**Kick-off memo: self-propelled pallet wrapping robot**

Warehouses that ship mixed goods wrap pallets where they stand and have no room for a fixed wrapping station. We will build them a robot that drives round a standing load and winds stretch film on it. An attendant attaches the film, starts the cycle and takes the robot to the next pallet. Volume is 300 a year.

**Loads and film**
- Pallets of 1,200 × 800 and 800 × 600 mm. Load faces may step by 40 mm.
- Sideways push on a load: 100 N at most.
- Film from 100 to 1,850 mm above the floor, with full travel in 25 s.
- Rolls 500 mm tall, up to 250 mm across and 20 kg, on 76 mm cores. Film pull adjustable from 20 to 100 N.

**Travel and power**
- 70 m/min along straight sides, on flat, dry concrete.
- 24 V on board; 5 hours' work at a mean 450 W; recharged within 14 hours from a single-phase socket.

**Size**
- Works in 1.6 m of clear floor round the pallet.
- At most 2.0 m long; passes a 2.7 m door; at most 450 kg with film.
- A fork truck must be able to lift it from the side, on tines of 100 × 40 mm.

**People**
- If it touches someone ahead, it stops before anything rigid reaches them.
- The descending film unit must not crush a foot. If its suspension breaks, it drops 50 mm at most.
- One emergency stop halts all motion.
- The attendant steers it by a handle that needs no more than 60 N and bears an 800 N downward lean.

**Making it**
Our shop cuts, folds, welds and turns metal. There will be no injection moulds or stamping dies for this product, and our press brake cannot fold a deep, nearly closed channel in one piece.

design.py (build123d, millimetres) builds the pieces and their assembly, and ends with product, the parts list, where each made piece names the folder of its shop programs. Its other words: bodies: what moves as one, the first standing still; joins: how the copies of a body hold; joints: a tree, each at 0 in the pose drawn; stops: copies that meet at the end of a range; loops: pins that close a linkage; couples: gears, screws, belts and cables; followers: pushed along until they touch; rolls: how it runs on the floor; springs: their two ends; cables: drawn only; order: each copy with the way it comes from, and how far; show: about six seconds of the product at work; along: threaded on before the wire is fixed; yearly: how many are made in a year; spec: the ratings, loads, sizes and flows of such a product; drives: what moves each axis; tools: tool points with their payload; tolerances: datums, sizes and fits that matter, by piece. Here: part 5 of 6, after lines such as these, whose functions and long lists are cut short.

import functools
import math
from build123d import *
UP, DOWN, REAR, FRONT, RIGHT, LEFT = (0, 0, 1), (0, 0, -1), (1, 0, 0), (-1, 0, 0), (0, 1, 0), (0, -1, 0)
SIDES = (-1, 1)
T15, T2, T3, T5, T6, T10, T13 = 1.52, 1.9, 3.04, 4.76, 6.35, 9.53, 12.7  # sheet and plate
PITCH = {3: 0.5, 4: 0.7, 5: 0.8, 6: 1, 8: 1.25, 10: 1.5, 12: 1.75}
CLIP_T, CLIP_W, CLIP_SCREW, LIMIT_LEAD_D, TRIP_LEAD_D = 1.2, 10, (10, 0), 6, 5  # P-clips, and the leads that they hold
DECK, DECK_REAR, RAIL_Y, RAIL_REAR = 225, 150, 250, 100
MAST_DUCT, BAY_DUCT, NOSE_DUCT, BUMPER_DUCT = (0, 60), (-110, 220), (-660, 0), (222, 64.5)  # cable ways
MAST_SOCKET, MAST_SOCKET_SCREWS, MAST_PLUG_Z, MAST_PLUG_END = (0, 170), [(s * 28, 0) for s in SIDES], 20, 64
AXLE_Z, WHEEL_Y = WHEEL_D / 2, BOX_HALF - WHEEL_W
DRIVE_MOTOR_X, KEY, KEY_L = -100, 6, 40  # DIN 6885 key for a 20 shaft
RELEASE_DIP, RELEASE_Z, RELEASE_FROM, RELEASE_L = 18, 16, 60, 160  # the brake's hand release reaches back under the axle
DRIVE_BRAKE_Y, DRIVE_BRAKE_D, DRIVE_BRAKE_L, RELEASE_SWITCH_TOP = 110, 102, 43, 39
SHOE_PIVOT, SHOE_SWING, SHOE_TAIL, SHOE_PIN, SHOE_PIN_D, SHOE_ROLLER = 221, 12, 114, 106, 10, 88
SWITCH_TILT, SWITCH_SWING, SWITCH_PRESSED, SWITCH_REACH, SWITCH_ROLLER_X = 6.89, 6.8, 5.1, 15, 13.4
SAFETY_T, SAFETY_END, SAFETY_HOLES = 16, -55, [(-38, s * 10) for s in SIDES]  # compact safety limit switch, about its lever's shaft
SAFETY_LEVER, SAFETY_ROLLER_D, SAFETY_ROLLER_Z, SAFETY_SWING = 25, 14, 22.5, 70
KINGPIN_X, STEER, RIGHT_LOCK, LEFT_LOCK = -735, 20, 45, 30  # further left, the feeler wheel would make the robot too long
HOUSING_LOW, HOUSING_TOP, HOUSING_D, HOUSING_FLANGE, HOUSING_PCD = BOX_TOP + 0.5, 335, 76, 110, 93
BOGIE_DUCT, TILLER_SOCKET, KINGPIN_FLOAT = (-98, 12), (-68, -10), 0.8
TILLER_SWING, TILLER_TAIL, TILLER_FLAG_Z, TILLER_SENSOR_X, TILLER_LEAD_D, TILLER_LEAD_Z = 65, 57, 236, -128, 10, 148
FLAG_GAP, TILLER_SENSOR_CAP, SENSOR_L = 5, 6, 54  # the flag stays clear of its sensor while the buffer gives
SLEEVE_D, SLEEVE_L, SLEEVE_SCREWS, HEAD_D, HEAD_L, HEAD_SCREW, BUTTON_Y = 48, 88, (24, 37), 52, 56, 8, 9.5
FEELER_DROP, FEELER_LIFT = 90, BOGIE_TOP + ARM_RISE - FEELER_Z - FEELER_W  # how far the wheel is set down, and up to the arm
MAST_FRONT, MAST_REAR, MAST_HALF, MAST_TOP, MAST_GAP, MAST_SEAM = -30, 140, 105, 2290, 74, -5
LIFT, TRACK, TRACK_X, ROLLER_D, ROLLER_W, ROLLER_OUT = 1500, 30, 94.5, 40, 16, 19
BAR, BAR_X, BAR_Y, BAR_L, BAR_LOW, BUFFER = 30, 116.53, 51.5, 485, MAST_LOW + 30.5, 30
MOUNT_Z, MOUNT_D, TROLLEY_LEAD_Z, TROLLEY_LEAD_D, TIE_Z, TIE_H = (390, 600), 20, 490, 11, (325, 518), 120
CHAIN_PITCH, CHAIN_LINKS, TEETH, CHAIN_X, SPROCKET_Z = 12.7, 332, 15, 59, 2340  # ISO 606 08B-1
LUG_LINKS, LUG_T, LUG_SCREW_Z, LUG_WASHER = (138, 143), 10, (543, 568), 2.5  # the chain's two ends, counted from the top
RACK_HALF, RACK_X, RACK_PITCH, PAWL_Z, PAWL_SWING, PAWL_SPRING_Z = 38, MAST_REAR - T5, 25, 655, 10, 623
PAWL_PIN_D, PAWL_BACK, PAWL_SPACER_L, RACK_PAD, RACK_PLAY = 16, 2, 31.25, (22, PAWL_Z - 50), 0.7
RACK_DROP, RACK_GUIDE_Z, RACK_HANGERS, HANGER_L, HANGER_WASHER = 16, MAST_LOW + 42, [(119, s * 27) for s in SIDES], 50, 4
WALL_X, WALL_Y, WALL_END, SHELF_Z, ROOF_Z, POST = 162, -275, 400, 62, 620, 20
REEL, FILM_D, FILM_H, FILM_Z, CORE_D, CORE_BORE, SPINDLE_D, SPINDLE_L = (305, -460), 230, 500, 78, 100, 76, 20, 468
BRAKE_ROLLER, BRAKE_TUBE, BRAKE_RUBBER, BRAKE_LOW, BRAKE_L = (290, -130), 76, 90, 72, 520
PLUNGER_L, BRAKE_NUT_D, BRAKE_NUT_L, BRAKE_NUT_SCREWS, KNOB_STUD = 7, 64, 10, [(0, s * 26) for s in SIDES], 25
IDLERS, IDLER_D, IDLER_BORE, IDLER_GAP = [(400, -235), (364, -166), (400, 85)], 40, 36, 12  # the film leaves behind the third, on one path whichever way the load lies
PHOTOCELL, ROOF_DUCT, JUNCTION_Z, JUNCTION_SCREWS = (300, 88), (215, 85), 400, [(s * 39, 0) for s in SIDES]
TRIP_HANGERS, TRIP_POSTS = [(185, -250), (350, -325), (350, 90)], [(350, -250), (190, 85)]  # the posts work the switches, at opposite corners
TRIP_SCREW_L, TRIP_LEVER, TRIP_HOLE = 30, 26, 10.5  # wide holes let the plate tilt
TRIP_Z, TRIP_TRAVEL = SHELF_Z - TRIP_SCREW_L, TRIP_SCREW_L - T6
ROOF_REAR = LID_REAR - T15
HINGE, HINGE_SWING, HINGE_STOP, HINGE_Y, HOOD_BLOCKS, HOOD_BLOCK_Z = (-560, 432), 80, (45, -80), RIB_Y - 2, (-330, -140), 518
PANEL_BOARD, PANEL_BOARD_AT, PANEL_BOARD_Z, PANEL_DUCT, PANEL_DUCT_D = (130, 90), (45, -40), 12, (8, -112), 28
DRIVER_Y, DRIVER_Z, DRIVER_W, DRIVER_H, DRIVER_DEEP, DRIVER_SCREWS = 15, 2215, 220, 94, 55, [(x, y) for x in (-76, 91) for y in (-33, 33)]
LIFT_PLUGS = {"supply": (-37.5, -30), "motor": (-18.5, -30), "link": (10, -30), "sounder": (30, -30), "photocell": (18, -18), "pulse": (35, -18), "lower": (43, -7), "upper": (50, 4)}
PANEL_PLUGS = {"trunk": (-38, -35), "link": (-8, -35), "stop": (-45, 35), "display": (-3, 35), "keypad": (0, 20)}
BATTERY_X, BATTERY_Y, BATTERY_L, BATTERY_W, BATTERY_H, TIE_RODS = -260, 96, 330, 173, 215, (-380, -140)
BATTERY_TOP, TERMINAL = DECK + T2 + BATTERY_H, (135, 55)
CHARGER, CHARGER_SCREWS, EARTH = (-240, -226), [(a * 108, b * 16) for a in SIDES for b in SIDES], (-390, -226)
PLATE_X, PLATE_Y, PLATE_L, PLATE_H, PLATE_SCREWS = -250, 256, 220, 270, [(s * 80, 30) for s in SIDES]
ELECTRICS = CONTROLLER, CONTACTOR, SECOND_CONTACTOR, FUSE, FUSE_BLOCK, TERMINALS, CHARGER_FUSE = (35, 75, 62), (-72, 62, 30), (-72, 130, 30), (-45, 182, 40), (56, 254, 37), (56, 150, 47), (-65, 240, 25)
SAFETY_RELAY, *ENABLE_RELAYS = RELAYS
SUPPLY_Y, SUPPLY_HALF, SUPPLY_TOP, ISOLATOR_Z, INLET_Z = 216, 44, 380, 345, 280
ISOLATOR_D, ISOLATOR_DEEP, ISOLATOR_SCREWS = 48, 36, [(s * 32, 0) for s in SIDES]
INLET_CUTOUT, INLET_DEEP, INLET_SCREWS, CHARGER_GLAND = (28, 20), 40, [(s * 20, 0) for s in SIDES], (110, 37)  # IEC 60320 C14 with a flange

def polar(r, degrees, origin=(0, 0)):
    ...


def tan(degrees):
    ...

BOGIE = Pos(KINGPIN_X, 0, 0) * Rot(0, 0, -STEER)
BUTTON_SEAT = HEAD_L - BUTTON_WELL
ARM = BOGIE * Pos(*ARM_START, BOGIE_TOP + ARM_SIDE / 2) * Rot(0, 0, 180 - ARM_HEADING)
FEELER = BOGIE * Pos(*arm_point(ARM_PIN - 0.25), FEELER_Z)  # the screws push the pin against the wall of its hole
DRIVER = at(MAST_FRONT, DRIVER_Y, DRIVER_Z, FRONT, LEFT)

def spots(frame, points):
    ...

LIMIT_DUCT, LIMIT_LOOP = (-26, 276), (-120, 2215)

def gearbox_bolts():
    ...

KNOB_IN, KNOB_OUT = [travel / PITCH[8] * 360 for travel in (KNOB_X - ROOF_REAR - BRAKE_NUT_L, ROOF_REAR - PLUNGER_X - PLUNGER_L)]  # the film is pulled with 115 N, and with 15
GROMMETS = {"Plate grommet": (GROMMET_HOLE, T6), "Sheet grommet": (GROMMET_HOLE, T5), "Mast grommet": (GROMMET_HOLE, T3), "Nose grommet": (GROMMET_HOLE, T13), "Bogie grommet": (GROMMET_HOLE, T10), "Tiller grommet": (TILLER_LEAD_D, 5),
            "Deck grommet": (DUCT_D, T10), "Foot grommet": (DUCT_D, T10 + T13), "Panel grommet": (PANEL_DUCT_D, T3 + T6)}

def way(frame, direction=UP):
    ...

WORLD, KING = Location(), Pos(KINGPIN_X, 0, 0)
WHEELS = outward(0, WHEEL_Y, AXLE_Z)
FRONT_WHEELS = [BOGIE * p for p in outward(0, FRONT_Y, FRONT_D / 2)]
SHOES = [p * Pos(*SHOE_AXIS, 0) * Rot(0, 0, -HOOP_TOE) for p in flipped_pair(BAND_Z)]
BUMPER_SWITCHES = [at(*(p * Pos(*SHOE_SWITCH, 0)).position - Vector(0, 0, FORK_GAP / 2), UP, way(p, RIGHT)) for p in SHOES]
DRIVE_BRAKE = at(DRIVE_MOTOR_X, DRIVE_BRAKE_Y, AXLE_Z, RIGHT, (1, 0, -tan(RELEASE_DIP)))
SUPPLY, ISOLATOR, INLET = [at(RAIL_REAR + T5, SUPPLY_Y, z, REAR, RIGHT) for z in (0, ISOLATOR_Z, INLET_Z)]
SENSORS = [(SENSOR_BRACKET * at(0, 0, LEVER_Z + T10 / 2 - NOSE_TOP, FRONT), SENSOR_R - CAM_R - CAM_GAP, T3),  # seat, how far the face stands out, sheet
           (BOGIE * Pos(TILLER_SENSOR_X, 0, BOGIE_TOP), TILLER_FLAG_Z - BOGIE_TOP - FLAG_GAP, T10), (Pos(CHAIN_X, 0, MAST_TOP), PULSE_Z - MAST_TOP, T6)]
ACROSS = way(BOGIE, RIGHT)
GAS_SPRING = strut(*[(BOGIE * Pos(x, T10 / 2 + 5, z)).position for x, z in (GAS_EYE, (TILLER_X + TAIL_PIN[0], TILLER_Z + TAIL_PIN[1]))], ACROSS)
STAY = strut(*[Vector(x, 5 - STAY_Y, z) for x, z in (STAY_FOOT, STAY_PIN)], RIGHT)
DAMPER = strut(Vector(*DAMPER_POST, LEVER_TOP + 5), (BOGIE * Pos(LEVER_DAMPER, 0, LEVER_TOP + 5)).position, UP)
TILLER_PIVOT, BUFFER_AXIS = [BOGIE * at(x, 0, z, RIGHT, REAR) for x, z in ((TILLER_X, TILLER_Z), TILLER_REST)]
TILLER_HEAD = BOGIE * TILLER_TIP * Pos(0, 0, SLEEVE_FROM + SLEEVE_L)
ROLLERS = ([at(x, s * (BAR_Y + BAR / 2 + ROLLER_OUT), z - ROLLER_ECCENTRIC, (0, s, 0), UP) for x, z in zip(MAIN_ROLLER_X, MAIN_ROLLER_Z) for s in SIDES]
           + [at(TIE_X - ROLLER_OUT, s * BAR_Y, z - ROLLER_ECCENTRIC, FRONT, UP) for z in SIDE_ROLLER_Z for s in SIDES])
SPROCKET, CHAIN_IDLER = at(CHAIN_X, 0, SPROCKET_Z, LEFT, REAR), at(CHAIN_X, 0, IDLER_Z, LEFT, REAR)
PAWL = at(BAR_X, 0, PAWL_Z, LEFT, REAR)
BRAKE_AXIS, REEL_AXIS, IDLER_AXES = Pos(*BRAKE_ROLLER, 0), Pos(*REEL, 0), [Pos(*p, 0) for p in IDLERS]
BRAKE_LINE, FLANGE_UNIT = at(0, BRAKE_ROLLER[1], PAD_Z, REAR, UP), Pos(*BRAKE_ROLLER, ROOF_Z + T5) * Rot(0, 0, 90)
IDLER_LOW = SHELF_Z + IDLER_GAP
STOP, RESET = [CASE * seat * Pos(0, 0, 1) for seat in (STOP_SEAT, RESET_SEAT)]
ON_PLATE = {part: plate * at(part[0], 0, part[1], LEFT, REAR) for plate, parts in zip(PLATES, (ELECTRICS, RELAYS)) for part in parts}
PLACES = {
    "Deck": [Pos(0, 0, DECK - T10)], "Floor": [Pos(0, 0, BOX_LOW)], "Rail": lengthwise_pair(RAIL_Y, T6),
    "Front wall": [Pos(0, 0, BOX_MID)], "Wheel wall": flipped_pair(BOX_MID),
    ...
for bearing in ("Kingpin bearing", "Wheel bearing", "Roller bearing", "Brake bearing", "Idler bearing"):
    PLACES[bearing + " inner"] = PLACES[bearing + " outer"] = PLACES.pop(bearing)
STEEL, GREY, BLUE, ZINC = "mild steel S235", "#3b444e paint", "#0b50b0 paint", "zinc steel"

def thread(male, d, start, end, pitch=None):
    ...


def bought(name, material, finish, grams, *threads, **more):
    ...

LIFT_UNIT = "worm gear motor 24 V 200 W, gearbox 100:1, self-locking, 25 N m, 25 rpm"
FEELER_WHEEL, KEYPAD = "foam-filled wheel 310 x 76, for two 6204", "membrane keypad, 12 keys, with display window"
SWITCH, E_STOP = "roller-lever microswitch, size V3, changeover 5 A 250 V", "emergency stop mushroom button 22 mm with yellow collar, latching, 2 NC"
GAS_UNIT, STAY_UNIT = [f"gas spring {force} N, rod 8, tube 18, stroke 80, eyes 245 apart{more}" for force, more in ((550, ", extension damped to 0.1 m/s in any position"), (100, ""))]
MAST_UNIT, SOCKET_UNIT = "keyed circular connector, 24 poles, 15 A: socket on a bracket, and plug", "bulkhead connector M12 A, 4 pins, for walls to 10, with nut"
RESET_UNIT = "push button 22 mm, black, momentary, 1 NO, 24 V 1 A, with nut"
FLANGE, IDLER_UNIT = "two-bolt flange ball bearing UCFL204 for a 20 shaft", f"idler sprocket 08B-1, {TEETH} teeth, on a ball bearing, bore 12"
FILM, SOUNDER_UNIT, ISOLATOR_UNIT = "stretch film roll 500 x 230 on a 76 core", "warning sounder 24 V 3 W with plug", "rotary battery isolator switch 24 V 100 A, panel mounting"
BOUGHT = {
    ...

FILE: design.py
    "Gas spring tube": bought(GAS_UNIT, "steel", "black paint", 98), "Gas spring rod": bought(GAS_UNIT, "steel", "chrome", 68),
    "Stay tube": bought(STAY_UNIT, "steel", "black paint", 98), "Stay rod": bought(STAY_UNIT, "steel", "chrome", 68),
    "Strut screw": bought("shoulder screw 8 x 10, M6, ISO 7379, 12.9, zinc flake", "alloy steel", ZINC, 11, thread(True, 6, [0, 0, 0], [0, 0, -11])),
    **{name: bought(f"shoulder screw 8 x {length}, M6, 12.9, zinc flake", "alloy steel", ZINC, grams, thread(True, 6, [0, 0, 0], [0, 0, -11]))
       for name, length, grams in (("Hinge screw", 8, 10), ("Rack guide screw", 8, 10), ("Trip screw", TRIP_SCREW_L, 15), ("Hanger screw, thread lock", HANGER_L, 27))},
    "Lug washer": bought("wedge-locking washer pair 6.5 x 13.5 x 2.5", "steel", ZINC, 2),
    "Rack washer": bought("nylon washer 8.4 x 18 x 3", "PA6", "white plastic", 0.7), "Hanger washer": bought("thick washer DIN 7349 8.4 x 21 x 4", "steel", ZINC, 9),
    "Rack buffer": bought("polyurethane buffer DIN 9835 20 x 8.5 x 40, 90 Shore A, 150 N a mm", "TPU", "red rubber", 12), "Thrust washer": bought("large washer ISO 7093 M20, 60 x 4", "steel", ZINC, 78),
    "Hinge washer": bought("nylon washer 8.4 x 18 x 2", "PA6", "white plastic", 0.5), "Cover washer": bought("rubber washer 6.2 x 16 x 2", "rubber EPDM", "black rubber", 0.5),
    "Proximity sensor": bought("inductive proximity sensor M12, 4 mm, 24 V PNP", "brass", "nickel", 30, thread(True, 12, [0, 0, -1], [0, 0, -50], 1)),
    "Tiller sensor": bought("inductive proximity sensor M12, non-flush, 8 mm, 24 V PNP", "brass", "nickel", 30, thread(True, 12, [0, 0, -TILLER_SENSOR_CAP], [0, 0, -50], 1)),
    "Steering sensor": bought("analogue inductive sensor M12, 0 to 6 mm, 24 V, output 0 to 10 V", "brass", "nickel", 30, thread(True, 12, [0, 0, -1], [0, 0, -50], 1)),
    "Drive button": bought("screw-in push button M12 x 1, momentary, 24 V 1 A", "PA6", "black plastic", 4, thread(True, 12, [0, 0, 0], [0, 0, -18], 1)),
    "Lift gearmotor": bought(LIFT_UNIT, "aluminium A380", "aluminium", 3900, *[thread(False, 6, [x, 0, z], [x, 14, z]) for x, z in gearbox_bolts()]), "Lift shaft": bought(LIFT_UNIT, "steel C45", "steel", 240),
    "Drive sprocket": bought(f"sprocket 08B-1, {TEETH} teeth, bore 20, keyway 6", "steel C45", "steel", 341, thread(False, 6, [0, 22.5, 14], [0, 10, 14])),
    "Idler sprocket": bought(IDLER_UNIT, "steel C45", "steel", 170), "Idler race": bought(IDLER_UNIT, "bearing steel 100Cr6", "steel", 60),
    "Chain": bought(f"roller chain 08B-1, simplex, {CHAIN_LINKS - LUG_LINKS[1] + LUG_LINKS[0]} pitches, with a connecting link at each end", "steel", "grey steel", 2890),
    "Lift buffer": bought("rubber buffer 30 x 30, M8 stud", "rubber NR", "black rubber", 40, thread(True, 8, [0, 0, 0], [0, 0, -12])),
    "Cover mount": bought("rubber mount 20 x 20 M6, stud and tapped hole", "rubber NR", "black rubber", 18, thread(True, 6, [0, 0, 0], [0, 0, -18]), thread(False, 6, [0, 0, 20], [0, 0, 11])),
    "Pawl pin": bought(f"hardened dowel pin {PAWL_PIN_D} m6 x 100, steel, ISO 8734", "bearing steel 100Cr6", "steel", 157),
    "Pawl spacer": bought(f"spacer sleeve 16.3 x 22 x {PAWL_SPACER_L}", "PA6", "white plastic", 6), "Idler spacer": bought("spacer sleeve 15.2 x 20 x 12", "aluminium", "aluminium", 4),
    "Idler washer": bought("rubber washer 15.2 x 20 x 2", "rubber EPDM", "black rubber", 0.3), "Lead sleeve": bought("rubber cable sleeve 8.6 x 11.2 x 85", "rubber EPDM", "black rubber", 4),
    "Flange housing": bought(FLANGE, "cast iron", "green paint", 388), "Flange ring": bought(FLANGE, "bearing steel 100Cr6", "steel", 72, thread(False, 6, [0, 14.1, 29], [0, 10, 29])),
    "Drum pin": bought("spring pin ISO 8752 6 x 36", "spring steel", "blackened steel", 5),
    "Brake knob": bought(f"star knob 40, M8x{KNOB_STUD} stud, DIN 6336", "PA6", "black plastic", 31, thread(True, 8, [0, 0, 0], [0, 0, -KNOB_STUD])),
    "Film core": bought(FILM, "card", "#8a6f55 paint", 1000, prop=True), "Film": bought(FILM, "LDPE", "#e4e4e2 plastic", 15500, prop=True),
    "Photocell": bought("infrared photocell 24 V, diffuse, 2 m", "ABS", "black plastic", 70),
    "Keypad": bought(KEYPAD, "PET", "#959ba2 plastic", 90), "Key": bought(KEYPAD, "PET", "#1c5a9e plastic", 3), "Mode key": bought(KEYPAD, "PET", "#434b58 plastic", 3),
    "Stop key": bought(KEYPAD, "PET", "#c8283a plastic", 3), "Display window": bought(KEYPAD, "PET", "#2a2e35 plastic", 20), "Display": bought("graphic LCD module 240 x 64, 5 V, serial", "FR4", "black plastic", 160),
    "Stop button": bought(E_STOP, "PA6", "#e8c552 plastic", 14, thread(True, 22, [0, 0, -13], [0, 0, -0.5], 1.5)), "Stop button head": bought(E_STOP, "PA6", "red plastic", 14),
    "Stop button nut": bought(E_STOP, "PA6", "grey plastic", 4, thread(False, 22, [0, 0, 0], [0, 0, 6], 1.5)), "Stop button contacts": bought(E_STOP, "PA6", "grey plastic", 28),
    "Reset button": bought(RESET_UNIT, "PA6", "black plastic", 20, thread(True, 22, [0, 0, -13], [0, 0, -0.5], 1.5)),
    "Reset nut": bought(RESET_UNIT, "PA6", "grey plastic", 3, thread(False, 22, [0, 0, 0], [0, 0, 6], 1.5)),
    "Stop button seal": bought("rubber washer 22 x 34 x 1", "rubber EPDM", "black rubber", 0.6), "Reset seal": bought("rubber washer 22 x 30 x 1", "rubber EPDM", "black rubber", 0.4),
    "Lift standoff": bought("hexagon standoff M3 x 10, male and female", "brass", "brass", 2, thread(True, 3, [0, 0, 0], [0, 0, -6]), thread(False, 3, [0, 0, 10], [0, 0, 3])),
    "Sounder": bought(SOUNDER_UNIT, "ABS", "#4c5661 plastic", 450), "Sounder plug": bought(SOUNDER_UNIT, "PA6", "#a8454f plastic", 10),
    "Battery": bought("lead-acid battery AGM 12 V 110 Ah, M8 terminals", "PP", "#b9bcc0 plastic", 32500),
    "Charger": bought("battery charger 24 V 12 A 350 W, 100-240 V, earthed, with mains fuse, cable gland and drive interlock", "aluminium", "aluminium", 1600),
    "Mains inlet": bought("flanged mains inlet IEC 60320 C14, 10 A, with a moulded-on earthed lead 3 x 1 mm2", "PA6", "black plastic", 25),
    "Earth lug": bought("bare ring terminal 4 mm2, M5", "copper, tinned", "tin", 1.5),
    "Isolator": bought(ISOLATOR_UNIT, "PBT", "black plastic", 130), "Isolator knob": bought(ISOLATOR_UNIT, "PA6", "red plastic", 15),
    "Traction controller": bought("traction controller 24 V 70 A for a brushed motor, with brake output and speed limit input", "aluminium", "black paint", 450),
    "Contactor": bought("contactor 24 V 80 A with mirror contact, coil with suppressor for release in 15 ms", "PBT", "black plastic", 350), "Main fuse": bought("fuse holder with 80 A strip fuse", "PBT", "black plastic", 60),
    **{name: bought(f"open grommet for a {hole} hole in a wall of {t:.1f}", "rubber EPDM", "black rubber", round(hole * hole * (t + 5) / 1400, 1)) for name, (hole, t) in GROMMETS.items()},
    **{name: bought(f"P-clip for a {d} cable, {CLIP_W} wide, for M4", "PA6", "black plastic", 0.6) for name, d in (("Limit lead clip", LIMIT_LEAD_D), ("Trip lead clip", TRIP_LEAD_D))},
    "Edge trim": bought("edge protection strip for 3 sheet, 266 long", "rubber EPDM", "black rubber", 6),
    "Terminal strip": bought("triple-deck terminal strip, 45 ways, 20 A", "PA6", "grey plastic", 170),
    "Fuse block": bought("block for two blade fuses: lift 15 A, controls 3 A", "PA6", "black plastic", 45), "Charger fuse": bought("holder with a 15 A blade fuse", "PA6", "black plastic", 25),
    "Safety relay": bought("configurable safety relay 24 V, 16 safe inputs, 4 safe outputs 2 A, monitored reset, timers, release in 8 ms", "PA6", "yellow plastic", 300),
    "Enable relay": bought("relay 24 V with force-guided contacts, 2 NO and 2 NC, on its socket", "PA6", "grey plastic", 60),
    "Junction box": bought("junction box with plug-in terminals, 8 ways, IP54", "PA6-GF30", "grey plastic", 70),
    "Mast socket": bought(MAST_UNIT, "PA6", "black plastic", 60), "Mast plug": bought(MAST_UNIT, "PA6", "black plastic", 45),
    "Tiller socket": bought(SOCKET_UNIT, "brass", "nickel", 20, thread(True, 16, [0, 0, -15], [0, 0, 0], 1.5), thread(False, 12, [0, 0, -5], [0, 0, 4], 1)),
    "Socket nut": bought(SOCKET_UNIT, "brass", "nickel", 3, thread(False, 16, [0, 0, 0], [0, 0, 3], 1.5)),
    "Lead plug": bought("circular cable plug M12 A, 4 pins, straight", "PA6", "black plastic", 14, thread(True, 12, [0, 0, 4], [0, 0, -4], 1)),
}


def copies(*names):
    """Every copy of each name; (name, numbers) takes only those."""
    return [f"{n[0]}-{k}" for n in [(n, *range(1, len(PLACES[n]) + 1)) if isinstance(n, str) else n for n in names] for k in n[1:]]


def place_of(copy):
    name, _, k = copy.rpartition("-")
    return PLACES[name][int(k) - 1]


def join(kind, first, *others):
    """Each copy of the others with the copy of the first that lies nearest."""
    return [[min(copies(first), key=lambda c: (place_of(c).position - place_of(other).position).length), other, kind] for other in copies(*others)]


def paired(kind, first, second):
    return [[a, b, kind] for a, b in zip(copies(first), copies(second))]


def put(name, direction=None, travel=60):
    """One step a copy; it comes along its own axis, along the direction, or from its own "side"."""
    def source(copy):
        k = int(copy.rpartition("-")[2])
        return way(place_of(copy)) if direction is None else (RIGHT, LEFT)[k % 2] if direction == "side" else direction
    return [{"put": [copy], "from": [round(v, 5) for v in source(copy)], "travel": travel} for copy in copies(name)]


def unit(names, direction, travel=60):
    return [{"put": copies(*names), "from": list(direction), "travel": travel}]


def bearing(name, k, direction, travel=40):
    return unit([(f"{name} bearing {ring}", k) for ring in ("inner", "outer")], direction, travel)


def group(name, steps, direction, travel):
    return [{"group": name, "steps": steps}, {"put": ["@" + name], "from": list(direction), "travel": travel}]


def hinge(name, parent, frame, direction=UP, **more):
    return {"name": name, "type": "hinge", "on": parent, "moves": name, "at": list(frame.position), "axis": list(way(frame, direction)), **more}


def slide(name, parent, frame, direction, travel, **more):
    return {**hinge(name, parent, frame, direction, range=travel, **more), "type": "slide"}


ROLLER_NAMES = [f"roller {k + 1}" for k in range(len(ROLLERS))]
SWITCH_NAMES, SAFETY_NAMES = ["lower limit", "upper limit"], ["left bumper switch", "right bumper switch", "left trip switch", "right trip switch"]
HANDS, IDLER_NUMBERS = ("left", "right"), range(1, len(IDLERS) + 1)
BODIES = {
    "chassis": ["Deck-1"],
    **{f"{hand} wheel": copies(*[(n, k + 1) for n in ("Half shaft", "Wheel key", "Drive wheel", "Drive tyre", "Wheel washer", "Wheel screw, thread lock", "Hub cap")]) for k, hand in enumerate(HANDS)},
    **{f"{hand} shoe": copies(("Bumper shoe", k), ("Shoe boss", k), ("Shoe bush", 2 * k - 1, 2 * k), ("Band clamp", k), ("Band screw", 2 * k - 1, 2 * k), ("Spring screw", k + 2)) for k, hand in enumerate(HANDS, 1)},
    "trip plate": copies("Trip plate", "Trip screw", "Trip nut, thread lock"),
    "steering": copies("Kingpin", "Kingpin bearing inner", "Kingpin spacer", "Kingpin shim", "Steering lever", "Kingpin cap", "Kingpin screw, thread lock", "Spring post", "Spring post screw",
                       ("Strut screw", 2, 4), "Tiller sensor", ("Sensor nut", 3, 4), "Bogie cheek", "Bogie top", "Bogie web", "Stub axle", ("Wheel bearing inner", 1, 2, 3, 4),
                       ("Wheel spacer", 1, 2), ("Wheel circlip", 1, 2), "Tiller stop", ("Gas spring boss", 1), "Tiller buffer", "Tiller bolt", "Tiller nut", "Feeler arm", "Arm block", "Arm bolt", "Feeler block", "Block screw", "Feeler screw",
                       ("Pivot bolt", 1), ("Pivot nut", 1), "Catch pin", "Tiller socket", "Socket nut", "Lead plug", "Bogie grommet"),
    "feeler height": copies("Feeler pin", ("Wheel bearing inner", 5, 6), ("Wheel spacer", 3), ("Wheel circlip", 3, 4)),
    **{f"{hand} front wheel": copies(("Front wheel", k + 1), ("Front tyre", k + 1), ("Wheel bearing outer", 2 * k + 1, 2 * k + 2)) for k, hand in enumerate(HANDS)},
    "feeler wheel": copies("Feeler wheel", "Feeler tyre", ("Wheel bearing outer", 5, 6)),
    "tiller": copies("Tiller tube", "Tiller boss", "Tiller bush", "Tiller plug", "Tiller tail", "Tiller flag", "Grip loop", "Tiller sleeve", "Sleeve screw", "Tiller head", "Tiller head screw", "Drive button", "Tiller grommet", ("Strut screw", 3)),
    "gas spring": ["Gas spring tube-1"], "gas spring rod": ["Gas spring rod-1"], "stay": ["Stay tube-1"], "stay rod": ["Stay rod-1"], "damper": ["Damper tube-1"], "damper rod": ["Damper rod-1"],

    "lift": copies("Trolley bar", "Trolley tie", "Chain lug", "Roller pin", "Roller bearing inner", "Roller screw", "Pawl pin", "Pawl spacer", "Rack roller", "Pawl spring", "Pawl spring screw", "Carriage wall", "Rack pad", "Pad screw",  # the rack rollers turn freely on the pawl pin
                   "Carriage shelf", "Carriage post", "Carriage spacer", "Carriage bolt", "Lead sleeve", "Carriage roof", "Roof screw, thread lock", "Shelf screw, thread lock", "Carriage lid", "Lid screw", "Roller stub", "Brake bearing inner",
                   "Flange housing", "Flange bolt", "Flange nut", "Brake barrel", "Brake nut", "Brake pad", "Brake spring", "Idler shaft", "Idler sleeve", "Idler spacer", "Idler washer", "Idler bearing inner", "Reel spindle", "Spindle screw, thread lock", "Thrust washer",
                   "Spindle washer", "Photocell", "Photocell screw", ("Sheet grommet", 2), "Lug washer", "Lug screw, thread lock", "Roller circlip", "Side roller screw", "Brake screw", "Drag washer", "Reel spring",
                   "Switch bracket", ("Safety switch", 3, 4), ("Safety switch screw", 5, 6, 7, 8), "Junction box", "Junction screw, thread lock", "Trip lead clip", ("Clip screw, thread lock", 3)),
    "sprocket": copies("Lift shaft", "Sprocket key", "Drive sprocket", "Sprocket screw"), "chain idler": ["Idler sprocket-1"], "pawl": ["Pawl-1"],
    **{name: copies(("Roller", k + 1), ("Roller bearing outer", k + 1)) for k, name in enumerate(ROLLER_NAMES)},
    "brake roller": copies("Brake tube", "Brake rubber", "Roller plug", "Roller journal", "Brake bearing outer", "Flange ring", "Flange grub screw", "Brake drum", "Drum pin"),
    "brake knob": copies("Brake knob", "Brake plunger"),  # the plunger only slides, and the stud turns on it
    **{f"idler {k}": copies(("Idler tube", k), ("Idler cap", 2 * k - 1, 2 * k), ("Idler bearing outer", 2 * k - 1, 2 * k)) for k in IDLER_NUMBERS},
    "reel": copies("Lower hub", "Reel tube", "Upper hub", "Reel screw", "Film core", "Film"),
    "hood": copies("Hood", "Hood grip", "Hood block", "Hood arm", "Hood insert", "Hood screw", ("Gas spring boss", 2), ("Strut screw", 6)), "stop button": ["Stop button head-1"], "isolator": ["Isolator knob-1"],
    **{name: [f"Switch lever-{k + 1}"] for k, name in enumerate(SWITCH_NAMES)}, **{name: [f"Safety switch lever-{k + 1}"] for k, name in enumerate(SAFETY_NAMES)},
}
JOINTS = [
    *[hinge(f"{hand} wheel", "chassis", Pos(place.position), LEFT) for hand, place in zip(HANDS, WHEELS)],
    hinge("steering", "chassis", KING * Pos(0, 0, HOUSING_TOP), DOWN, range=[-LEFT_LOCK - STEER, RIGHT_LOCK - STEER], holds_by="load"),  # its spring holds the feeler against the pallet, or the bogie against its stop
    *[hinge(f"{hand} front wheel", "steering", place, (0, 0, -s)) for hand, place, s in zip(HANDS, FRONT_WHEELS, SIDES)],
    slide("feeler height", "steering", FEELER, UP, [-FEELER_DROP, FEELER_LIFT], comes_out=True, holds_by=["Feeler screw-1", "Feeler pin-1"]), hinge("feeler wheel", "feeler height", FEELER),
    hinge("tiller", "steering", TILLER_PIVOT, DOWN, range=[0, TILLER_SWING], holds_by="hand"),  # its gas spring raises it from any angle: 16 N m against 14 when right down, 45 N at the grip when upright
    hinge("gas spring", "steering", GAS_SPRING[0], range=[-10, 10]), slide("gas spring rod", "gas spring", GAS_SPRING[1], REAR, [-65, 11]),
    hinge("damper", "chassis", DAMPER[0], range=[-10, 10]), slide("damper rod", "damper", DAMPER[1], REAR, [-27, 72]),
    *[hinge(f"{hand} shoe", "chassis", place, DOWN, range=[0, SHOE_SWING], flexes="Bumper band-1") for hand, place in zip(HANDS, SHOES)],  # the band is screwed to both shoes, and bends between them
    slide("lift", "chassis", Pos(BAR_X, 0, BAR_LOW), UP, [0, LIFT]), hinge("sprocket", "chassis", SPROCKET), hinge("chain idler", "chassis", CHAIN_IDLER),
    *[hinge(name, "lift", place) for name, place in zip(ROLLER_NAMES, ROLLERS)],
    hinge("pawl", "lift", PAWL, range=[0, PAWL_SWING]), slide("trip plate", "lift", Pos(*TRIP_POSTS[0], SHELF_Z), UP, [0, TRIP_TRAVEL], holds_by="hand"),  # the plate falls back by its weight
    *[hinge(name, parent, place, axis, range=[-5, SAFETY_SWING - 5])
      for name, parent, place, axis in zip(SAFETY_NAMES, ("chassis", "chassis", "lift", "lift"), PLACES["Safety switch"], (UP, DOWN, UP, UP))],
    hinge("brake roller", "lift", BRAKE_AXIS * Pos(0, 0, BRAKE_LOW)), hinge("reel", "lift", REEL_AXIS * Pos(0, 0, FILM_Z)),
    *[hinge(f"idler {k + 1}", "lift", axis * Pos(0, 0, IDLER_LOW)) for k, axis in enumerate(IDLER_AXES)],
    {**hinge("brake knob", "lift", BRAKE_LINE * Pos(0, 0, ROOF_REAR), DOWN, range=[-KNOB_OUT, KNOB_IN]), "type": "screw", "pitch": PITCH[8]},
    hinge("hood", "chassis", Pos(HINGE[0], 0, HINGE[1]), LEFT, range=[0, HINGE_SWING], after={"tiller": TILLER_SWING}, holds_by="hand"),  # its gas stay holds it at either end
    hinge("stay", "chassis", STAY[0], range=[-30, 30]), slide("stay rod", "stay", STAY[1], REAR, [-9, 71]),
    slide("stop button", "chassis", STOP, DOWN, [0, 5]), hinge("isolator", "chassis", ISOLATOR, range=[0, 90], holds_by=["Isolator-1", "Isolator knob-1"]),
    *[hinge(name, "chassis", place, DOWN, range=[-SWITCH_PRESSED, SWITCH_SWING - SWITCH_PRESSED] if name == "lower limit" else [0, SWITCH_SWING]) for name, place in zip(SWITCH_NAMES, PLACES["Switch lever"])],
]
JOINS = [  # MIG welds; ABS on ABS is solvent-glued, keypad, display and window lie on adhesive foil, and the rest is bonded with acrylic adhesive
    *join("weld", "Deck", "Rail", "Front wall", "Wheel wall", "Cover post", "Nose rib", "Supply plate"), *join("weld", "Front wall", "Floor", "Rail", "Nose plate", "Guard rest"),
    *paired("weld", "Rail", "Axle seat"), *paired("weld", "Rail", "Wheel wall"), *join("weld", "Floor", "Rail"),
    *join("weld", "Nose plate", "Nose rib", "Guard bracket", "Steering stop", "Damper post", "Sensor bracket", "Eye plate"),
    *join("weld", "Front wall", "Shoe arm"), *[[f"Shoe arm-{2 * k - a}", other, "weld"] for k in (1, 2) for a in (0, 1) for other in copies(("Shoe stop", 2 * k - 1, 2 * k), ("Spring seat", k))],
    *paired("weld", "Bumper shoe", "Shoe boss"), *join("press", "Shoe boss", "Shoe bush"), *paired("snap", "Drive wheel", "Hub cap"), *join("snap", "Catch pin", "Bogie cheek"),
    *join("press", "Kingpin housing", "Kingpin bearing outer"),
    *join("weld", "Bogie top", "Bogie cheek", "Kingpin"), *join("weld", "Bogie web", "Bogie cheek", "Kingpin"), *paired("weld", "Bogie cheek", "Stub axle"), *join("weld", "Tiller stop", "Bogie cheek"),
    ["Stub axle-1", "Stub axle-2", "weld"], ["Bogie cheek-2", "Gas spring boss-1", "weld"], ["Hood arm-1", "Gas spring boss-2", "weld"], ["Nose rib-1", "Stay boss-1", "weld"],
    *join("press", "Front wheel", ("Wheel bearing outer", 1, 2, 3, 4)), *join("press", "Feeler wheel", ("Wheel bearing outer", 5, 6)),
    *join("weld", "Tiller tube", "Tiller boss", "Tiller plug", "Tiller flag", "Grip loop", "Tiller sleeve"), *join("weld", "Tiller plug", "Tiller tail"), *join("weld", "Tiller sleeve", "Grip loop"),
    *join("press", "Tiller boss", "Tiller bush"), *join("weld", "Feeler arm", "Arm block", "Feeler block"),
    *join("weld", "Mast", "Mast side", "Mast foot", ("Track", 1), "Cable strap"), *join("weld", "Mast side", "Mast foot", ("Track", 2)),
    *join("weld", "Mast foot", "Rack block", "Yoke guide"), *join("weld", "Head plate", "Head cheek", "Motor plate", "Sprocket guard", "Cap post"), *join("weld", "Partition", "Cable strap"),
    *[[bar, tie, "weld"] for bar in copies("Trolley bar") for tie in copies("Trolley tie")], *join("press", "Pawl pin", "Trolley bar"),
    *paired("press", "Roller", "Roller bearing outer"),
    *join("weld", "Carriage wall", "Carriage shelf", "Carriage post", "Carriage spacer"), *join("weld", "Carriage shelf", "Switch bracket"), *join("weld", "Brake barrel", "Carriage roof"), ["Carriage post-2", "Lead sleeve-1", "press"],
    *join("weld", "Brake tube", "Roller plug"), ["Roller plug-2", "Roller journal-1", "weld"], ["Brake tube-1", "Brake rubber-1", "glue"], ["Roller plug-1", "Brake bearing outer-1", "press"],
    *join("press", "Drum pin", "Brake drum", "Roller journal"), *join("glue", "Idler tube", "Idler cap"), *paired("press", "Idler cap", "Idler bearing outer"),
    ["Film core-1", "Lower hub-1", "rests"], *[[battery, "Battery tray-1", "rests"] for battery in copies("Battery")],
    *join("glue", "Hood", "Hood grip", "Hood block"), *join("press", "Hood block", "Hood insert"), *join("glue", "Panel case", "Panel boss", "Button plate", "Keypad", "Display"), *join("press", "Panel back", "Panel standoff"), ["Driver frame-1", "Driver window-1", "glue"],
]


def wheel(name, k, frame):
    n = k + 2 * (name == "Feeler")
    return [*unit([(f"{name} wheel", k), (f"{name} tyre", k)], UP), *bearing("Wheel", 2 * n - 1, -way(frame)), *put(("Wheel spacer", n)), *bearing("Wheel", 2 * n, way(frame))]


def reach_in(name, length, then):
    """It comes by one move, and goes home along its own axis."""
    return [{"put": [copy], "path": [list(way(place_of(copy)) * length), then]} for copy in copies(name)]


def sensor(k):
    return [*put(("Steering sensor", "Tiller sensor", "Proximity sensor")[k - 1], -way(SENSORS[k - 1][0]), 70), *put(("Sensor nut", 2 * k - 1, 2 * k), None, 45)]


def switch(k, direction):
    return [*unit([("Switch body", k), ("Switch lever", k)], direction, 30), *put(("Nut plate", k), -Vector(direction), 10), *put(("Switch screw", 2 * k - 1, 2 * k), None, 25)]


def safety_switch(k, direction):
    return [*unit([("Safety switch", k), ("Safety switch lever", k)], direction, 90), *put(("Safety switch screw", 2 * k - 1, 2 * k), None, 20)]


def shoe(k):
    frame, steps = SHOES[k - 1], [*put(("Bumper shoe", k)), *put(("Shoe boss", k)), *put(("Shoe bush", 2 * k - 1, 2 * k))]
    return [*safety_switch(k, way(frame, LEFT)), *put(("Spring screw", k), None, 20), *put(("Bumper spring", k)), *group(f"shoe {k}", steps, way(frame, FRONT), 140),
            *put(("Spring screw", k + 2), None, 20), *put(("Pivot bolt", k + 1), None, 100), *put(("Pivot nut", k + 1), None, 18)]


AHEAD = way(BOGIE, FRONT)
ORDER = [
    {"put": ["Deck-1"]}, *put("Rail", DOWN), *put("Front wall", FRONT), *put("Floor", DOWN), *put("Wheel wall", REAR), *put("Axle seat", DOWN),
    *put("Nose plate", UP), *put("Nose rib", UP), *put("Stay boss"), *put("Guard bracket", DOWN), *put("Guard rest", FRONT), *put("Eye plate", UP), *put("Steering stop", DOWN), *put("Damper post"), *put("Sensor bracket"), *put("Cover post"),
    *put("Supply plate"), *put("Shoe arm", FRONT), *put("Spring seat", FRONT, 120), *put("Shoe stop", DOWN, 120),
    *put(("Sheet grommet", 3, 4), None, 15), *put("Nose grommet", None, 15), *put("Deck grommet", None, 15), *sensor(1), *put("Counterweight", UP, 200), *put("Weight bolt, thread lock"),
    *unit(["Mast socket", "Mast plug"], DOWN), *put("Socket screw, thread lock"),
    *unit(["Axle gearbox", "Drive motor", "Drive brake", "Release switch", "Half shaft"], DOWN, 200), *put("Axle bolt"), *put("Release rod"), *put("Release knob"), *put("Wheel key", REAR, 20),
    *[step for k in (1, 2) for step in unit([("Drive wheel", k), ("Drive tyre", k)], way(WHEELS[k - 1]), 100)], *put("Wheel washer"), *put("Wheel screw, thread lock"), *put("Hub cap"),

    *shoe(1), *shoe(2),

    *group("kingpin bearings", [*put("Kingpin housing"), *bearing("Kingpin", 1, DOWN), *put("Kingpin spacer", UP, 80), *bearing("Kingpin", 2, UP)], UP, 60), *put("Housing screw"),
    *group("bogie", [
        *put("Bogie top"), *put("Bogie cheek", DOWN), *put("Bogie web", DOWN, 120), *put("Kingpin", UP, 120), *put("Stub axle"), *put("Tiller stop", ACROSS, 90), *put(("Gas spring boss", 1), ACROSS), *sensor(2),
        *put("Bogie grommet", None, 15), *put("Tiller socket", None, 30), *put("Socket nut", None, 20), *put("Lead plug", None, 20), *put("Catch pin", None, 90),
        *put("Tiller buffer", AHEAD), *put("Tiller bolt", None, 100), *put("Tiller nut", None, 25), *unit(["Gas spring tube", "Gas spring rod"], DOWN), *put(("Strut screw", 4), None, 70),
        *[step for k in (1, 2) for step in group(f"front wheel {k}", wheel("Front", k, FRONT_WHEELS[k - 1]), way(FRONT_WHEELS[k - 1]), 80)], *put(("Wheel circlip", 1, 2), None, 20)], DOWN, 200),
    *put("Kingpin shim"), *group("lever", [*put("Steering lever"), *put("Spring post"), *put("Spring post screw")], UP, 40), *put("Kingpin cap"), *put("Kingpin screw, thread lock"),
    *unit(["Damper tube", "Damper rod"], UP), *put(("Strut screw", 1, 2)),
    *group("spring eye", [*put("Eye bolt"), *put(("Eye nut", 1), REAR)], FRONT, 50), *put(("Eye nut", 2)), *put("Steering spring", UP),
    *put("Bumper band", UP, 15), *put("Band clamp"), *put("Band screw"), *put("Left guard", LEFT), *put("Right guard", RIGHT), *put("Guard screw", None, 20),

    *group("mast", [
        *put("Mast"), *put("Cable strap", REAR), *put(("Track", 1), RIGHT, 220), *put("Partition", REAR, 160), *group("mast side", [*put("Mast side"), *put(("Track", 2), LEFT)], RIGHT, 60),
        *group("mast foot", [*put("Mast foot"), *put("Yoke guide", UP)], DOWN, 80), *put("Rack block", REAR), *put(("Lift buffer", 1, 2)),
        {"group": "chain idler", "steps": [*put("Idler yoke"), *put("Tension screw", UP, 180), *unit(["Idler sprocket", "Idler race"], REAR), *put("Idler bolt"), *put("Idler nut")]},
        {"put": ["@chain idler"], "path": [[0, 0, 45], [0, -15, 0], [0, 0, 2100]]}, *put("Tension nut"),
        *group("trolley", [
            *put(("Trolley tie", 2)), *put("Trolley bar", "side"), *put(("Trolley tie", 1), FRONT), *put("Pawl spring screw"), *put("Pawl spring"), *put("Pawl", UP, 100),
            *put("Pawl spacer", REAR), *put("Rack roller", REAR), *put("Pawl pin", LEFT, 140), *put("Roller pin"), *reach_in("Roller screw", 42, [60, 0, 0]), *put("Side roller screw"),
            *[step for k, place in enumerate(ROLLERS, 1) for step in group(f"roller {k}", [*put(("Roller", k)), *bearing("Roller", k, way(place))], way(place), 30)], *put("Roller circlip", None, 20)], UP, 2100),
        {"put": ["Chain lug-1"], "path": [[-30, 0, 0], [0, 0, 1800]]},
        *group("head", [
            *put("Head plate"), *put("Head cheek", DOWN), *put("Motor plate", UP), *put("Sprocket guard", UP), *put("Cap post"), *put(("Lift buffer", 3, 4)), *put("Stud nut"), *put("Plate grommet", None, 15), *sensor(3),
            *put("Rack hanger", DOWN), *put("Rack buffer"), *put("Hanger washer"), *put("Hanger screw, thread lock", None, 80),
            *unit(["Lift gearmotor", "Lift shaft"], UP, 240), *put("Gearmotor screw", None, 25), *put("Sprocket key", REAR, 15), *put("Drive sprocket", LEFT, 32), *put("Sprocket screw")], UP, 240),
        *put("Head screw"), {"put": ["Chain-1"], "in_place": "threaded"}, *put("Lug washer"), *put("Lug screw, thread lock"),
        *group("panel", [
            *put("Panel case"), *put("Panel boss", REAR, 80), *put("Button plate", None, 20), *put("Display", REAR, 80), *unit(["Keypad", "Key", "Mode key", "Stop key", "Display window"], FRONT),
            *put("Stop button seal"), *unit(["Stop button", "Stop button head"], way(STOP)), *put("Stop button nut", None, 30), *put("Stop button contacts", -way(STOP), 20),
            *put("Reset seal"), *put("Reset button"), *put("Reset nut", None, 40),
            *group("panel back", [*put("Panel back"), *put("Panel standoff", REAR), *put("Panel board"), *put(("Board screw", 1, 2, 3, 4))], REAR, 40), *put("Case screw")], FRONT, 60),
        *put("Panel screw", None, 20), *put("Panel grommet", REAR, 20), *put("Edge trim", None, 15), *put("Lift standoff"), *put("Lift board"), *put(("Board screw", 5, 6, 7, 8)),
        *group("driver frame", [*put("Driver frame"), *put("Driver window", REAR, 30)], FRONT, 70), *put("Driver screw", None, 70), *unit(["Sounder", "Sounder plug"], FRONT), *put("Sounder screw"), *put("Mast grommet", None, 15),
        *group("rack", [*put("Catch rack"), *put(("Sheet grommet", 1), None, 15), *switch(1, REAR), *switch(2, REAR)], REAR, 60), *put("Rack screw"), *put("Rack washer"), *put("Rack guide screw"),
        *put("Limit lead clip"), *put(("Clip screw, thread lock", 1, 2)), *put("Mast cap", UP, 140), *put("Cap screw")], UP, 100),
    *put("Foot bolt"), *put("Foot grommet", DOWN, 30),

    *put("Battery tray", UP, 260), *put("Tie rod", UP, 260), *put(("Tie rod nut", 1, 2), UP, 260), *reach_in(("Tie rod nut", 5, 6), 14, [600, 0, 0]),
    *put("Charger"), *put("Charger screw", None, 20), *put("Earth lug"), *put("Earth screw", None, 20),
    *group("electrics", [*put("Electrics plate"), *put("Traction controller"), *put("Contactor"), *put("Main fuse"), *put("Fuse block"), *put("Terminal strip"), *put("Charger fuse"),
                         *put(("Electrics screw, thread lock", *range(1, 2 * len(ELECTRICS) + 1)))], UP, 280),
    *group("relays", [*put("Relay plate"), *put("Safety relay"), *put("Enable relay"), *put(("Electrics screw, thread lock", *range(2 * len(ELECTRICS) + 1, 2 * len(ON_PLATE) + 1)))], UP, 280),
    *put("Plate screw", None, 20), *unit(["Isolator", "Isolator knob"], REAR), *put("Isolator screw, thread lock"), *put("Mains inlet"), *put("Inlet screw, thread lock"),
    *put("Battery", UP, 260), *put("Battery clamp"), *put(("Tie rod nut", 3, 4)),

    *group("carriage", [
        *put("Carriage shelf"), *put("Carriage wall"), *put("Carriage post"), *put("Carriage spacer"), *put("Switch bracket", UP), *put("Rack pad"), *put("Pad screw"),
        *put("Junction box"), *put("Junction screw, thread lock"), *put("Trip plate", DOWN), *put("Trip screw"), *put("Trip nut, thread lock"), *safety_switch(3, UP), *safety_switch(4, UP),
        *put("Trip lead clip"), *put(("Clip screw, thread lock", 3)), *put("Roller stub"), *put("Idler shaft"), *put("Shelf screw, thread lock"), *put("Reel spindle"), *put(("Spindle screw, thread lock", 1)), *put("Thrust washer", UP, 490),
        *group("reel", [*put("Reel tube"), *put("Lower hub", DOWN), *put("Upper hub", UP), *put("Reel screw")], UP, 490),
        *put("Drag washer"), *put("Reel spring"), *put("Spindle washer"), *put(("Spindle screw, thread lock", 2)), *put(("Idler spacer", 1, 3, 5), UP, 580),
        *[step for k in IDLER_NUMBERS for step in group(f"idler {k}", [*put(("Idler tube", k)), *put(("Idler cap", 2 * k - 1), DOWN), *put(("Idler cap", 2 * k), UP),
                                                                *bearing("Idler", 2 * k - 1, DOWN), *put(("Idler sleeve", k), UP, 540), *bearing("Idler", 2 * k, UP)], UP, 580)],
        *put(("Idler spacer", 2, 4, 6)), *put("Idler washer"),
        *group("brake roller", [*put("Brake tube"), *put(("Roller plug", 1), DOWN), *put(("Roller plug", 2), UP), *put("Roller journal"), *put("Brake rubber", DOWN, 540), *bearing("Brake", 1, DOWN)], UP, 580),
        *group("roof", [*put("Carriage roof"), *put("Brake barrel", UP)], UP, 120), *put("Roof screw, thread lock"),
        *unit(["Flange housing", "Flange ring"], UP, 90), *put("Flange bolt"), *[{"put": [nut], "path": [[0, 0, -15], [-50, 0, 0], [0, 330, 0]]} for nut in copies("Flange nut")],
        *put("Flange grub screw", None, 15), *put("Brake drum", None, 90), *put("Drum pin"), *put("Photocell"), *put("Photocell screw"), *put(("Sheet grommet", 2), None, 15),
        *put("Carriage lid", UP, 120), *put("Lid screw"), *put("Brake pad", None, 90), *put("Brake spring"), *put("Brake plunger"), *put("Brake nut"), *put("Brake screw"), *put("Brake knob")], REAR, 80),
    *put("Carriage bolt", None, 90), *put("Lead sleeve", None, 95),

    *group("feeler arm", [
        *put("Feeler arm"), *put("Arm block", way(ARM, FRONT), 140), *put("Feeler block", way(ARM, REAR), 120), *put("Block screw", None, 20),
        *group("feeler", [*put("Feeler pin"), *put(("Wheel circlip", 4), DOWN, 70), *group("feeler wheel", wheel("Feeler", 1, FEELER), DOWN, 80), *put(("Wheel circlip", 3), DOWN, 20)], DOWN, 150),
        *put("Feeler screw")], way(ARM, REAR), 320),
    *put("Arm bolt", None, 45),

    *put("Hinge washer", None, 20), *group("left arm", [*put(("Hood arm", 1)), *put(("Gas spring boss", 2))], UP, 40), *put(("Hood arm", 2), UP, 40), *put("Hinge screw", None, 30),
    *reach_in("Hinge stop", 40, [0, 0, 300]), *unit(["Stay tube", "Stay rod"], REAR, 15), *put(("Strut screw", 5, 6), None, 24), *put("Cover mount"), *put("Skirt", "side"), *put("Skirt screw"),
    {"put": ["Body cover-1"], "path": [[0, 0, 320], [-1000, 0, 0]]}, *put("Cover washer"), *put("Cover screw"),
    *group("hood", [*put("Hood"), *put("Hood block", DOWN, 80), *put("Hood insert", None, 25), *put("Hood grip", None, 40), *put("Hood screw", None, 25)], UP, 120),

    *group("tiller", [
        *put("Tiller tube"), *put("Tiller boss"), *put("Tiller plug", DOWN), *put("Tiller tail", DOWN), *put("Tiller flag", -AHEAD), *put("Tiller sleeve", None, 90), *put(("Grip loop", 1), -ACROSS), *put(("Grip loop", 2), ACROSS),
        *put("Sleeve screw", None, 20), *put("Tiller bush"), *put("Tiller grommet", None, 15), *put("Tiller head"), *put("Tiller head screw"), *put("Drive button")], AHEAD, 120),
    *put(("Pivot bolt", 1), None, 100), *put(("Pivot nut", 1), None, 25), *put(("Strut screw", 3), None, 30),
    *unit(["Film core", "Film"], UP, 490),
]


FREE = "hanging"


def cable(d, *route, finish="black rubber"):
    """Along straight runs with rounded corners; a name in the route is the body that carries the points after it, and FREE ones only hang."""
    body, points = "chassis", []
    for item in route:
        if isinstance(item, str):
            body = item
        else:
            points.append((body, Vector(item)))
    runs = [b - a for (_, a), (_, b) in zip(points, points[1:])]
    through = [[*points[0], runs[0]]]
    for k, ((body, corner), come, go) in enumerate(zip(points[1:], runs, runs[1:])):
        cut = min(4 * d * tan(come.get_angle(go) / 2), come.length * (0.48 if k else 0.96), go.length * (0.48 if k < len(runs) - 2 else 0.96))
        through += [[body, corner - come.normalized() * cut, come], [body, corner + go.normalized() * cut, go]]
    through.append([*points[-1], runs[-1]])
    return {"d": d, "finish": finish, "through": [[body, [round(v, 2) for v in p], [round(v, 4) for v in heading.normalized()]] for body, p, heading in through if body != FREE]}


def lane(k):
    return polar(13, 36 * k, BAY_DUCT)


def from_strip(k, n, z):
    """Out of way k of the terminal strip, and down lane n of the duct in the deck to the height z."""
    x, y, rise = PLATE_X + TERMINALS[0] + 34 - 11 * k, PLATE_Y - 24, DECK + TERMINALS[1] + 22
    return [(x, y, rise), (x, y, rise + 24 + 6 * k), (*lane(n), rise + 24 + 6 * k), (*lane(n), z)]


def to_strip(x, z):
    """Between the battery and the plate, into the face of the terminal strip."""
    return [(x, 192, z), (x, PLATE_Y - 40, z)]


def from_controller(n, height, z):
    x, y = lane(n)
    return [(PLATE_X + CONTROLLER[0] + 54, y, height), (x, y, height), (x, y, z)]


def to_lift_board(plug):
    """Through the slot in the mast: into the mouth of a screw terminal, or down into an upright socket."""
    x, y = LIFT_PLUGS[plug]
    return spots(DRIVER, [(x, -83, -15), *([(x, -60, 17), (x, y - 6, 17)] if plug in ("supply", "motor") else [(x, y - 26 - (y + 30) * 0.6, 42), (x, y, 42), (x, y, 19)])])


def mast_lane(plug, z):
    return MAST_FRONT + 15, DRIVER_Y - LIFT_PLUGS[plug][0], z


def panel_plug(plug, beyond, z=17):
    return PANEL_BOARD_AT[0] + PANEL_PLUGS[plug][0], PANEL_BOARD_AT[1] + PANEL_PLUGS[plug][1] + beyond, z


def past_kingpin(start, z, aside):
    """Up from the bogie's top, round the kingpin in a slack turn above the wheels, through the nose plate and between the counterweights."""
    x, y = NOSE_DUCT[0], NOSE_DUCT[1] + aside
    return [*spots(BOGIE, [(*start, z), (-38, -44, z), (16, -56, z)]), "chassis", (x - 12, y - 44, z), (x, y, z), (x, y, 292), (-450 - aside, y, 292), (-450 - aside, 192, 292 + 2 * aside), (-380, 192, 345 + 2 * aside)]


def past_yoke(aside):
    """In through the rack's foot, and forward beside the yoke's guide."""
    y, z = LIMIT_DUCT[0] + aside, LIMIT_DUCT[1]
    return [(MAST_REAR + 12, y, z), (100, y, z), (84, y - 8, z), (30, y - 8, z)]


def from_mast_plug(x, z, y):
    """Out of the plug's tail, and up through the mast's foot."""
    height = DECK - T10 - MAST_PLUG_Z + z
    return [(x, MAST_SOCKET[1] - MAST_PLUG_END, height), (x, y - 5, height - 16), (x, y, 300)]


def from_isolator(stud, z, x):
    """From one of its studs, behind the electrics plate and round its front edge."""
    y, height = SUPPLY_Y + 8, ISOLATOR_Z + stud
    return [(ISOLATOR.position.X - ISOLATOR_DEEP, y, height), (-10, y, height), (-110, 290, z), (-374, 290, z), (-374, 236, z), (x, 236, z)]


def through_clip(clip, d, before, after):
    return spots(clip, [(0, y, CLIP_T + d / 2) for y in (-before, after)])


def from_junction(aside):
    """Through the trolley, and round a hanging loop beside the partition."""
    y = BAR_Y + aside
    return ["lift", (WALL_X + T3 + 36, 15 + 3 * aside, JUNCTION_Z + 20), (222, 15 + 3 * aside, JUNCTION_Z + 20), (222, y, TROLLEY_LEAD_Z), (58, y, TROLLEY_LEAD_Z), FREE, (58, y, 420), (8, y, 420), "chassis"]


RED, POST_Z, POST_Y = "red rubber", BATTERY_TOP + 6, BATTERY_Y + TERMINAL[1]
FRONT_POST, REAR_POST = BATTERY_X - TERMINAL[0], BATTERY_X + TERMINAL[0]
# Rails: 24 V 110 Ah from the two batteries in series, through the 80 A fuse and the isolator; two contactors in series pass it to the traction controller (70 A) and, through a 15 A fuse, to the lift board;
#   24 V ahead of the contactors, through a 3 A fuse, for the relays and the panel board, which makes 5 V 0.5 A for its controller and the display.
#   The charger gives 24 V 12 A through its own 15 A fuse straight to the battery, so it charges with the isolator off; the mains reach it by one sheathed lead from the inlet, and its earth is bonded to the chassis.
# Drivers: drive motor (17 A, 50 A peak, 2 x 6 mm2), brake and Hall encoder on the traction controller, which is set to half speed under the tiller;
#   lift motor (9 A, 2 x 2.5 mm2) on the lift board's relays and MOSFET; sounder on the panel board, by way of the lift board.
# Stop circuit: stop button, bumper switches, trip switches and the hand release's switch each have their own two channels into the safety relay;
#   the charger's interlock, reset button, tiller sensor, back button and the loop of the mirror contacts have one input each: 13 of 16.
#   Its four outputs feed the contactors' coils, the brake's coil and the two enable relays, which lie in the controller's ahead input and in the coil of the lift's down relay.
#   Every stop drops all four, whatever the controllers do. Only the reset button restores any, and only if the mirror contacts show all open; none while the stop button or the hand release is latched.
# Backing off: reset with the hoop pressed in, both enable relays stay open, and contactors and brake are fed only while the tiller is down and its back button held, 3 s at a time and at 15 m/min.
# Raising off: reset with the trip plate pressed, the contactors close, but brake and enable relays stay dead: the carriage can only rise, while its key is held.
#   With no power, the brake's hand release is reached from behind the right wheel.
# Strip: 12 ways for the trunk, 2 for the second channel, 2 for the reset, 4 for the trip switches, 2 for the down relay, 1 for the lift's supply, 6 for the bumper, 4 for the hand release,
#   2 for the brake, 4 for the contactors, 2 for the ahead input: 41 of 45.
# Plugs: the mast's whole harness ends in the plug under the deck, the tiller's lead in the plug in the bogie, the carriage's leads in its junction box.
# Inputs: steering sensor, tiller sensor and drive buttons reach the panel board by the strip and the trunk; pulse sensor, which counts the lift's height; the limit switches break its relays' coils.
#   The steering sensor also sets the traction controller's speed limit. A corner is counted where the steering falls 4 degrees from a peak: it falls 8 or more on every load.
#   A cycle starts only with the bogie off its right stop. It ends if the feeler loses the load, that is if the bogie swings in by 10 degrees within 100 mm, or lies on the stop for 100 mm.
CABLES = [
    cable(8, (FRONT_POST - 10, -POST_Y, POST_Z), (-445, -POST_Y, POST_Z), (-445, POST_Y, POST_Z), (FRONT_POST - 10, POST_Y, POST_Z)),  # battery link
    cable(8, (REAR_POST - 10, POST_Y, POST_Z), (-275, POST_Y, POST_Z), (-275, 242, POST_Z), (-275, 242, 420), finish=RED),  # plus to the fuse
    cable(8, *from_isolator(12, DECK + FUSE[1], -327), finish=RED),  # main fuse to isolator
    cable(8, *from_isolator(-12, DECK + SECOND_CONTACTOR[1], -344), finish=RED),  # isolator to the upper contactor
    cable(8, (-322, 236, 325), (-322, 236, 317), finish=RED),  # between the contactors
    cable(8, (-300, 236, 275), (-269, 236, 275), finish=RED),  # lower contactor to controller
    cable(8, (REAR_POST + 10, -POST_Y, POST_Z), (-68, -POST_Y, POST_Z), (-68, 246, POST_Z), (-68, 246, 328), (-161, 246, 328)),  # minus to the controller
    cable(4, (-142, -226, 300), (-84, -226, 300), (-84, 199, 300), (-160, 199, 458), (-325, 199, 458), (-325, 228, 458), finish=RED),  # charger plus, to its fuse
    cable(4, (-305, 228, 468), (-305, POST_Y, 468), (REAR_POST, POST_Y, 468), (REAR_POST, POST_Y, POST_Z + 4), finish=RED),  # and on to the battery's plus, ahead of the isolator
    cable(7, *spots(INLET, [(0, 0, -INLET_DEEP)]), (-56, SUPPLY_Y, INLET_Z), *[(x, CHARGER[1], DECK + CHARGER_GLAND[1]) for x in (-56, CHARGER[0] + CHARGER_GLAND[0])]),  # mains, from the inlet to the charger
    cable(4, (-142, -226, 325), (REAR_POST, -226, 325), (REAR_POST, -226, POST_Z), (REAR_POST, -POST_Y - 10, POST_Z)),  # charger minus
    cable(4, (-200, -226, 345), (-200, -226, 385)),  # charger interlock, to the safety relay
    cable(3, (CHARGER[0] - 98, CHARGER[1], DECK + 25), (-358, CHARGER[1], DECK + 25), (-362, CHARGER[1], DECK + 2.4), (EARTH[0] + 14, EARTH[1], DECK + 2.4), finish="#8fb52a rubber"),  # earth
    cable(4, (-335, 216, 385), (-335, 216, 434), (-255, 216, 434), (-245, 240, 479), (-224, 240, 479), finish=RED),  # the isolator's stud on the upper contactor to the controls' fuse
    cable(4, (-300, 211, 300), (-284, 211, 300), (-284, 211, 350), (-215, 205, 479), (-215, 228, 479), finish=RED),  # lower contactor to the lift's fuse
    cable(6, (-218, 248, 466), (-218, 248, 397), finish=RED),  # fuse block to strip
    cable(5, (-300, 236, 372), (-234, 236, 372)), cable(5, (-300, 244, 305), (-284, 244, 305), (-284, 244, 360), (-234, 244, 360)),  # the contactors' coils and mirror contacts
    cable(6, (-185, 244, 336), (-185, 244, 353)),  # controller's inputs, its brake output and the return
    cable(10, (-157, -242, 410), (-80, -242, 410), (-80, 192, 345), *to_strip(-164, 370)),  # the three relays to the strip
    *[cable(6, (-297, -236, DECK + z), (-247, -236, DECK + z)) for _, z, _ in ENABLE_RELAYS],  # enable relays, for ahead and for down, to the safety relay
    *[cable(6, *from_controller(n, height, 198), (DRIVE_MOTOR_X + x, 170, 198), (DRIVE_MOTOR_X + x, 60, 198), (DRIVE_MOTOR_X + x, 60, AXLE_Z + math.sqrt(50 ** 2 - x ** 2)), finish=finish)
      for n, height, x, finish in ((5, 272, -22, RED), (4, 284, -12, "black rubber"))],  # motor, clear of the fork lift's tines
    cable(4, *from_strip(0, 3, 165), (DRIVE_MOTOR_X - 12, 190, AXLE_Z), (DRIVE_MOTOR_X - 12, DRIVE_BRAKE_Y + DRIVE_BRAKE_L, AXLE_Z)),  # brake
    cable(4, *from_strip(5, 8, 106), *spots(DRIVE_BRAKE, [(RELEASE_FROM, 0, RELEASE_SWITCH_TOP + z) for z in (58, 0)])),  # the hand release's switch, both channels
    cable(4, *from_controller(2, 308, 200), (DRIVE_MOTOR_X, 170, 196), (DRIVE_MOTOR_X, 103, 196), (DRIVE_MOTOR_X, 103, AXLE_Z + 53)),  # Hall encoder
    *[cable(5, *from_strip(k, n, z), (-220, lane(n)[1], z), (-300, s * BUMPER_DUCT[0], z), (-450, s * BUMPER_DUCT[0], BUMPER_DUCT[1]), *spots(switch, [(SAFETY_END - x, 0, SAFETY_T / 2) for x in (30, 0)]))
      for k, n, z, s, switch in zip((1, 2), (7, 6), (50, 60), SIDES, BUMPER_SWITCHES)],  # bumper switches
    cable(4, *spots(PLACES["Steering sensor"][0], [(0, 0, -54), (0, 0, -72)]), (-600, 113, 362), (-445, 113, 362), (-445, 192, 362), *to_strip(-222, 385)),  # steering sensor
    cable(4, "steering", *spots(BOGIE, [(TILLER_SENSOR_X, 0, TILLER_FLAG_Z - FLAG_GAP - SENSOR_L), (TILLER_SENSOR_X, 0, 160), (*BOGIE_DUCT, 160)]), *past_kingpin(BOGIE_DUCT, 228, 2.5), *to_strip(-206, 372)),  # tiller sensor

    *[cable(1.5, "tiller", *spots(TILLER_HEAD, [(s * BUTTON_Y, 3 * a, BUTTON_SEAT - 18), (s * BUTTON_Y, 3 * a, BUTTON_SEAT - 26), (s, a, BUTTON_SEAT - 44), (s, a, 0)])) for s in SIDES for a in SIDES],  # each drive button's two cores
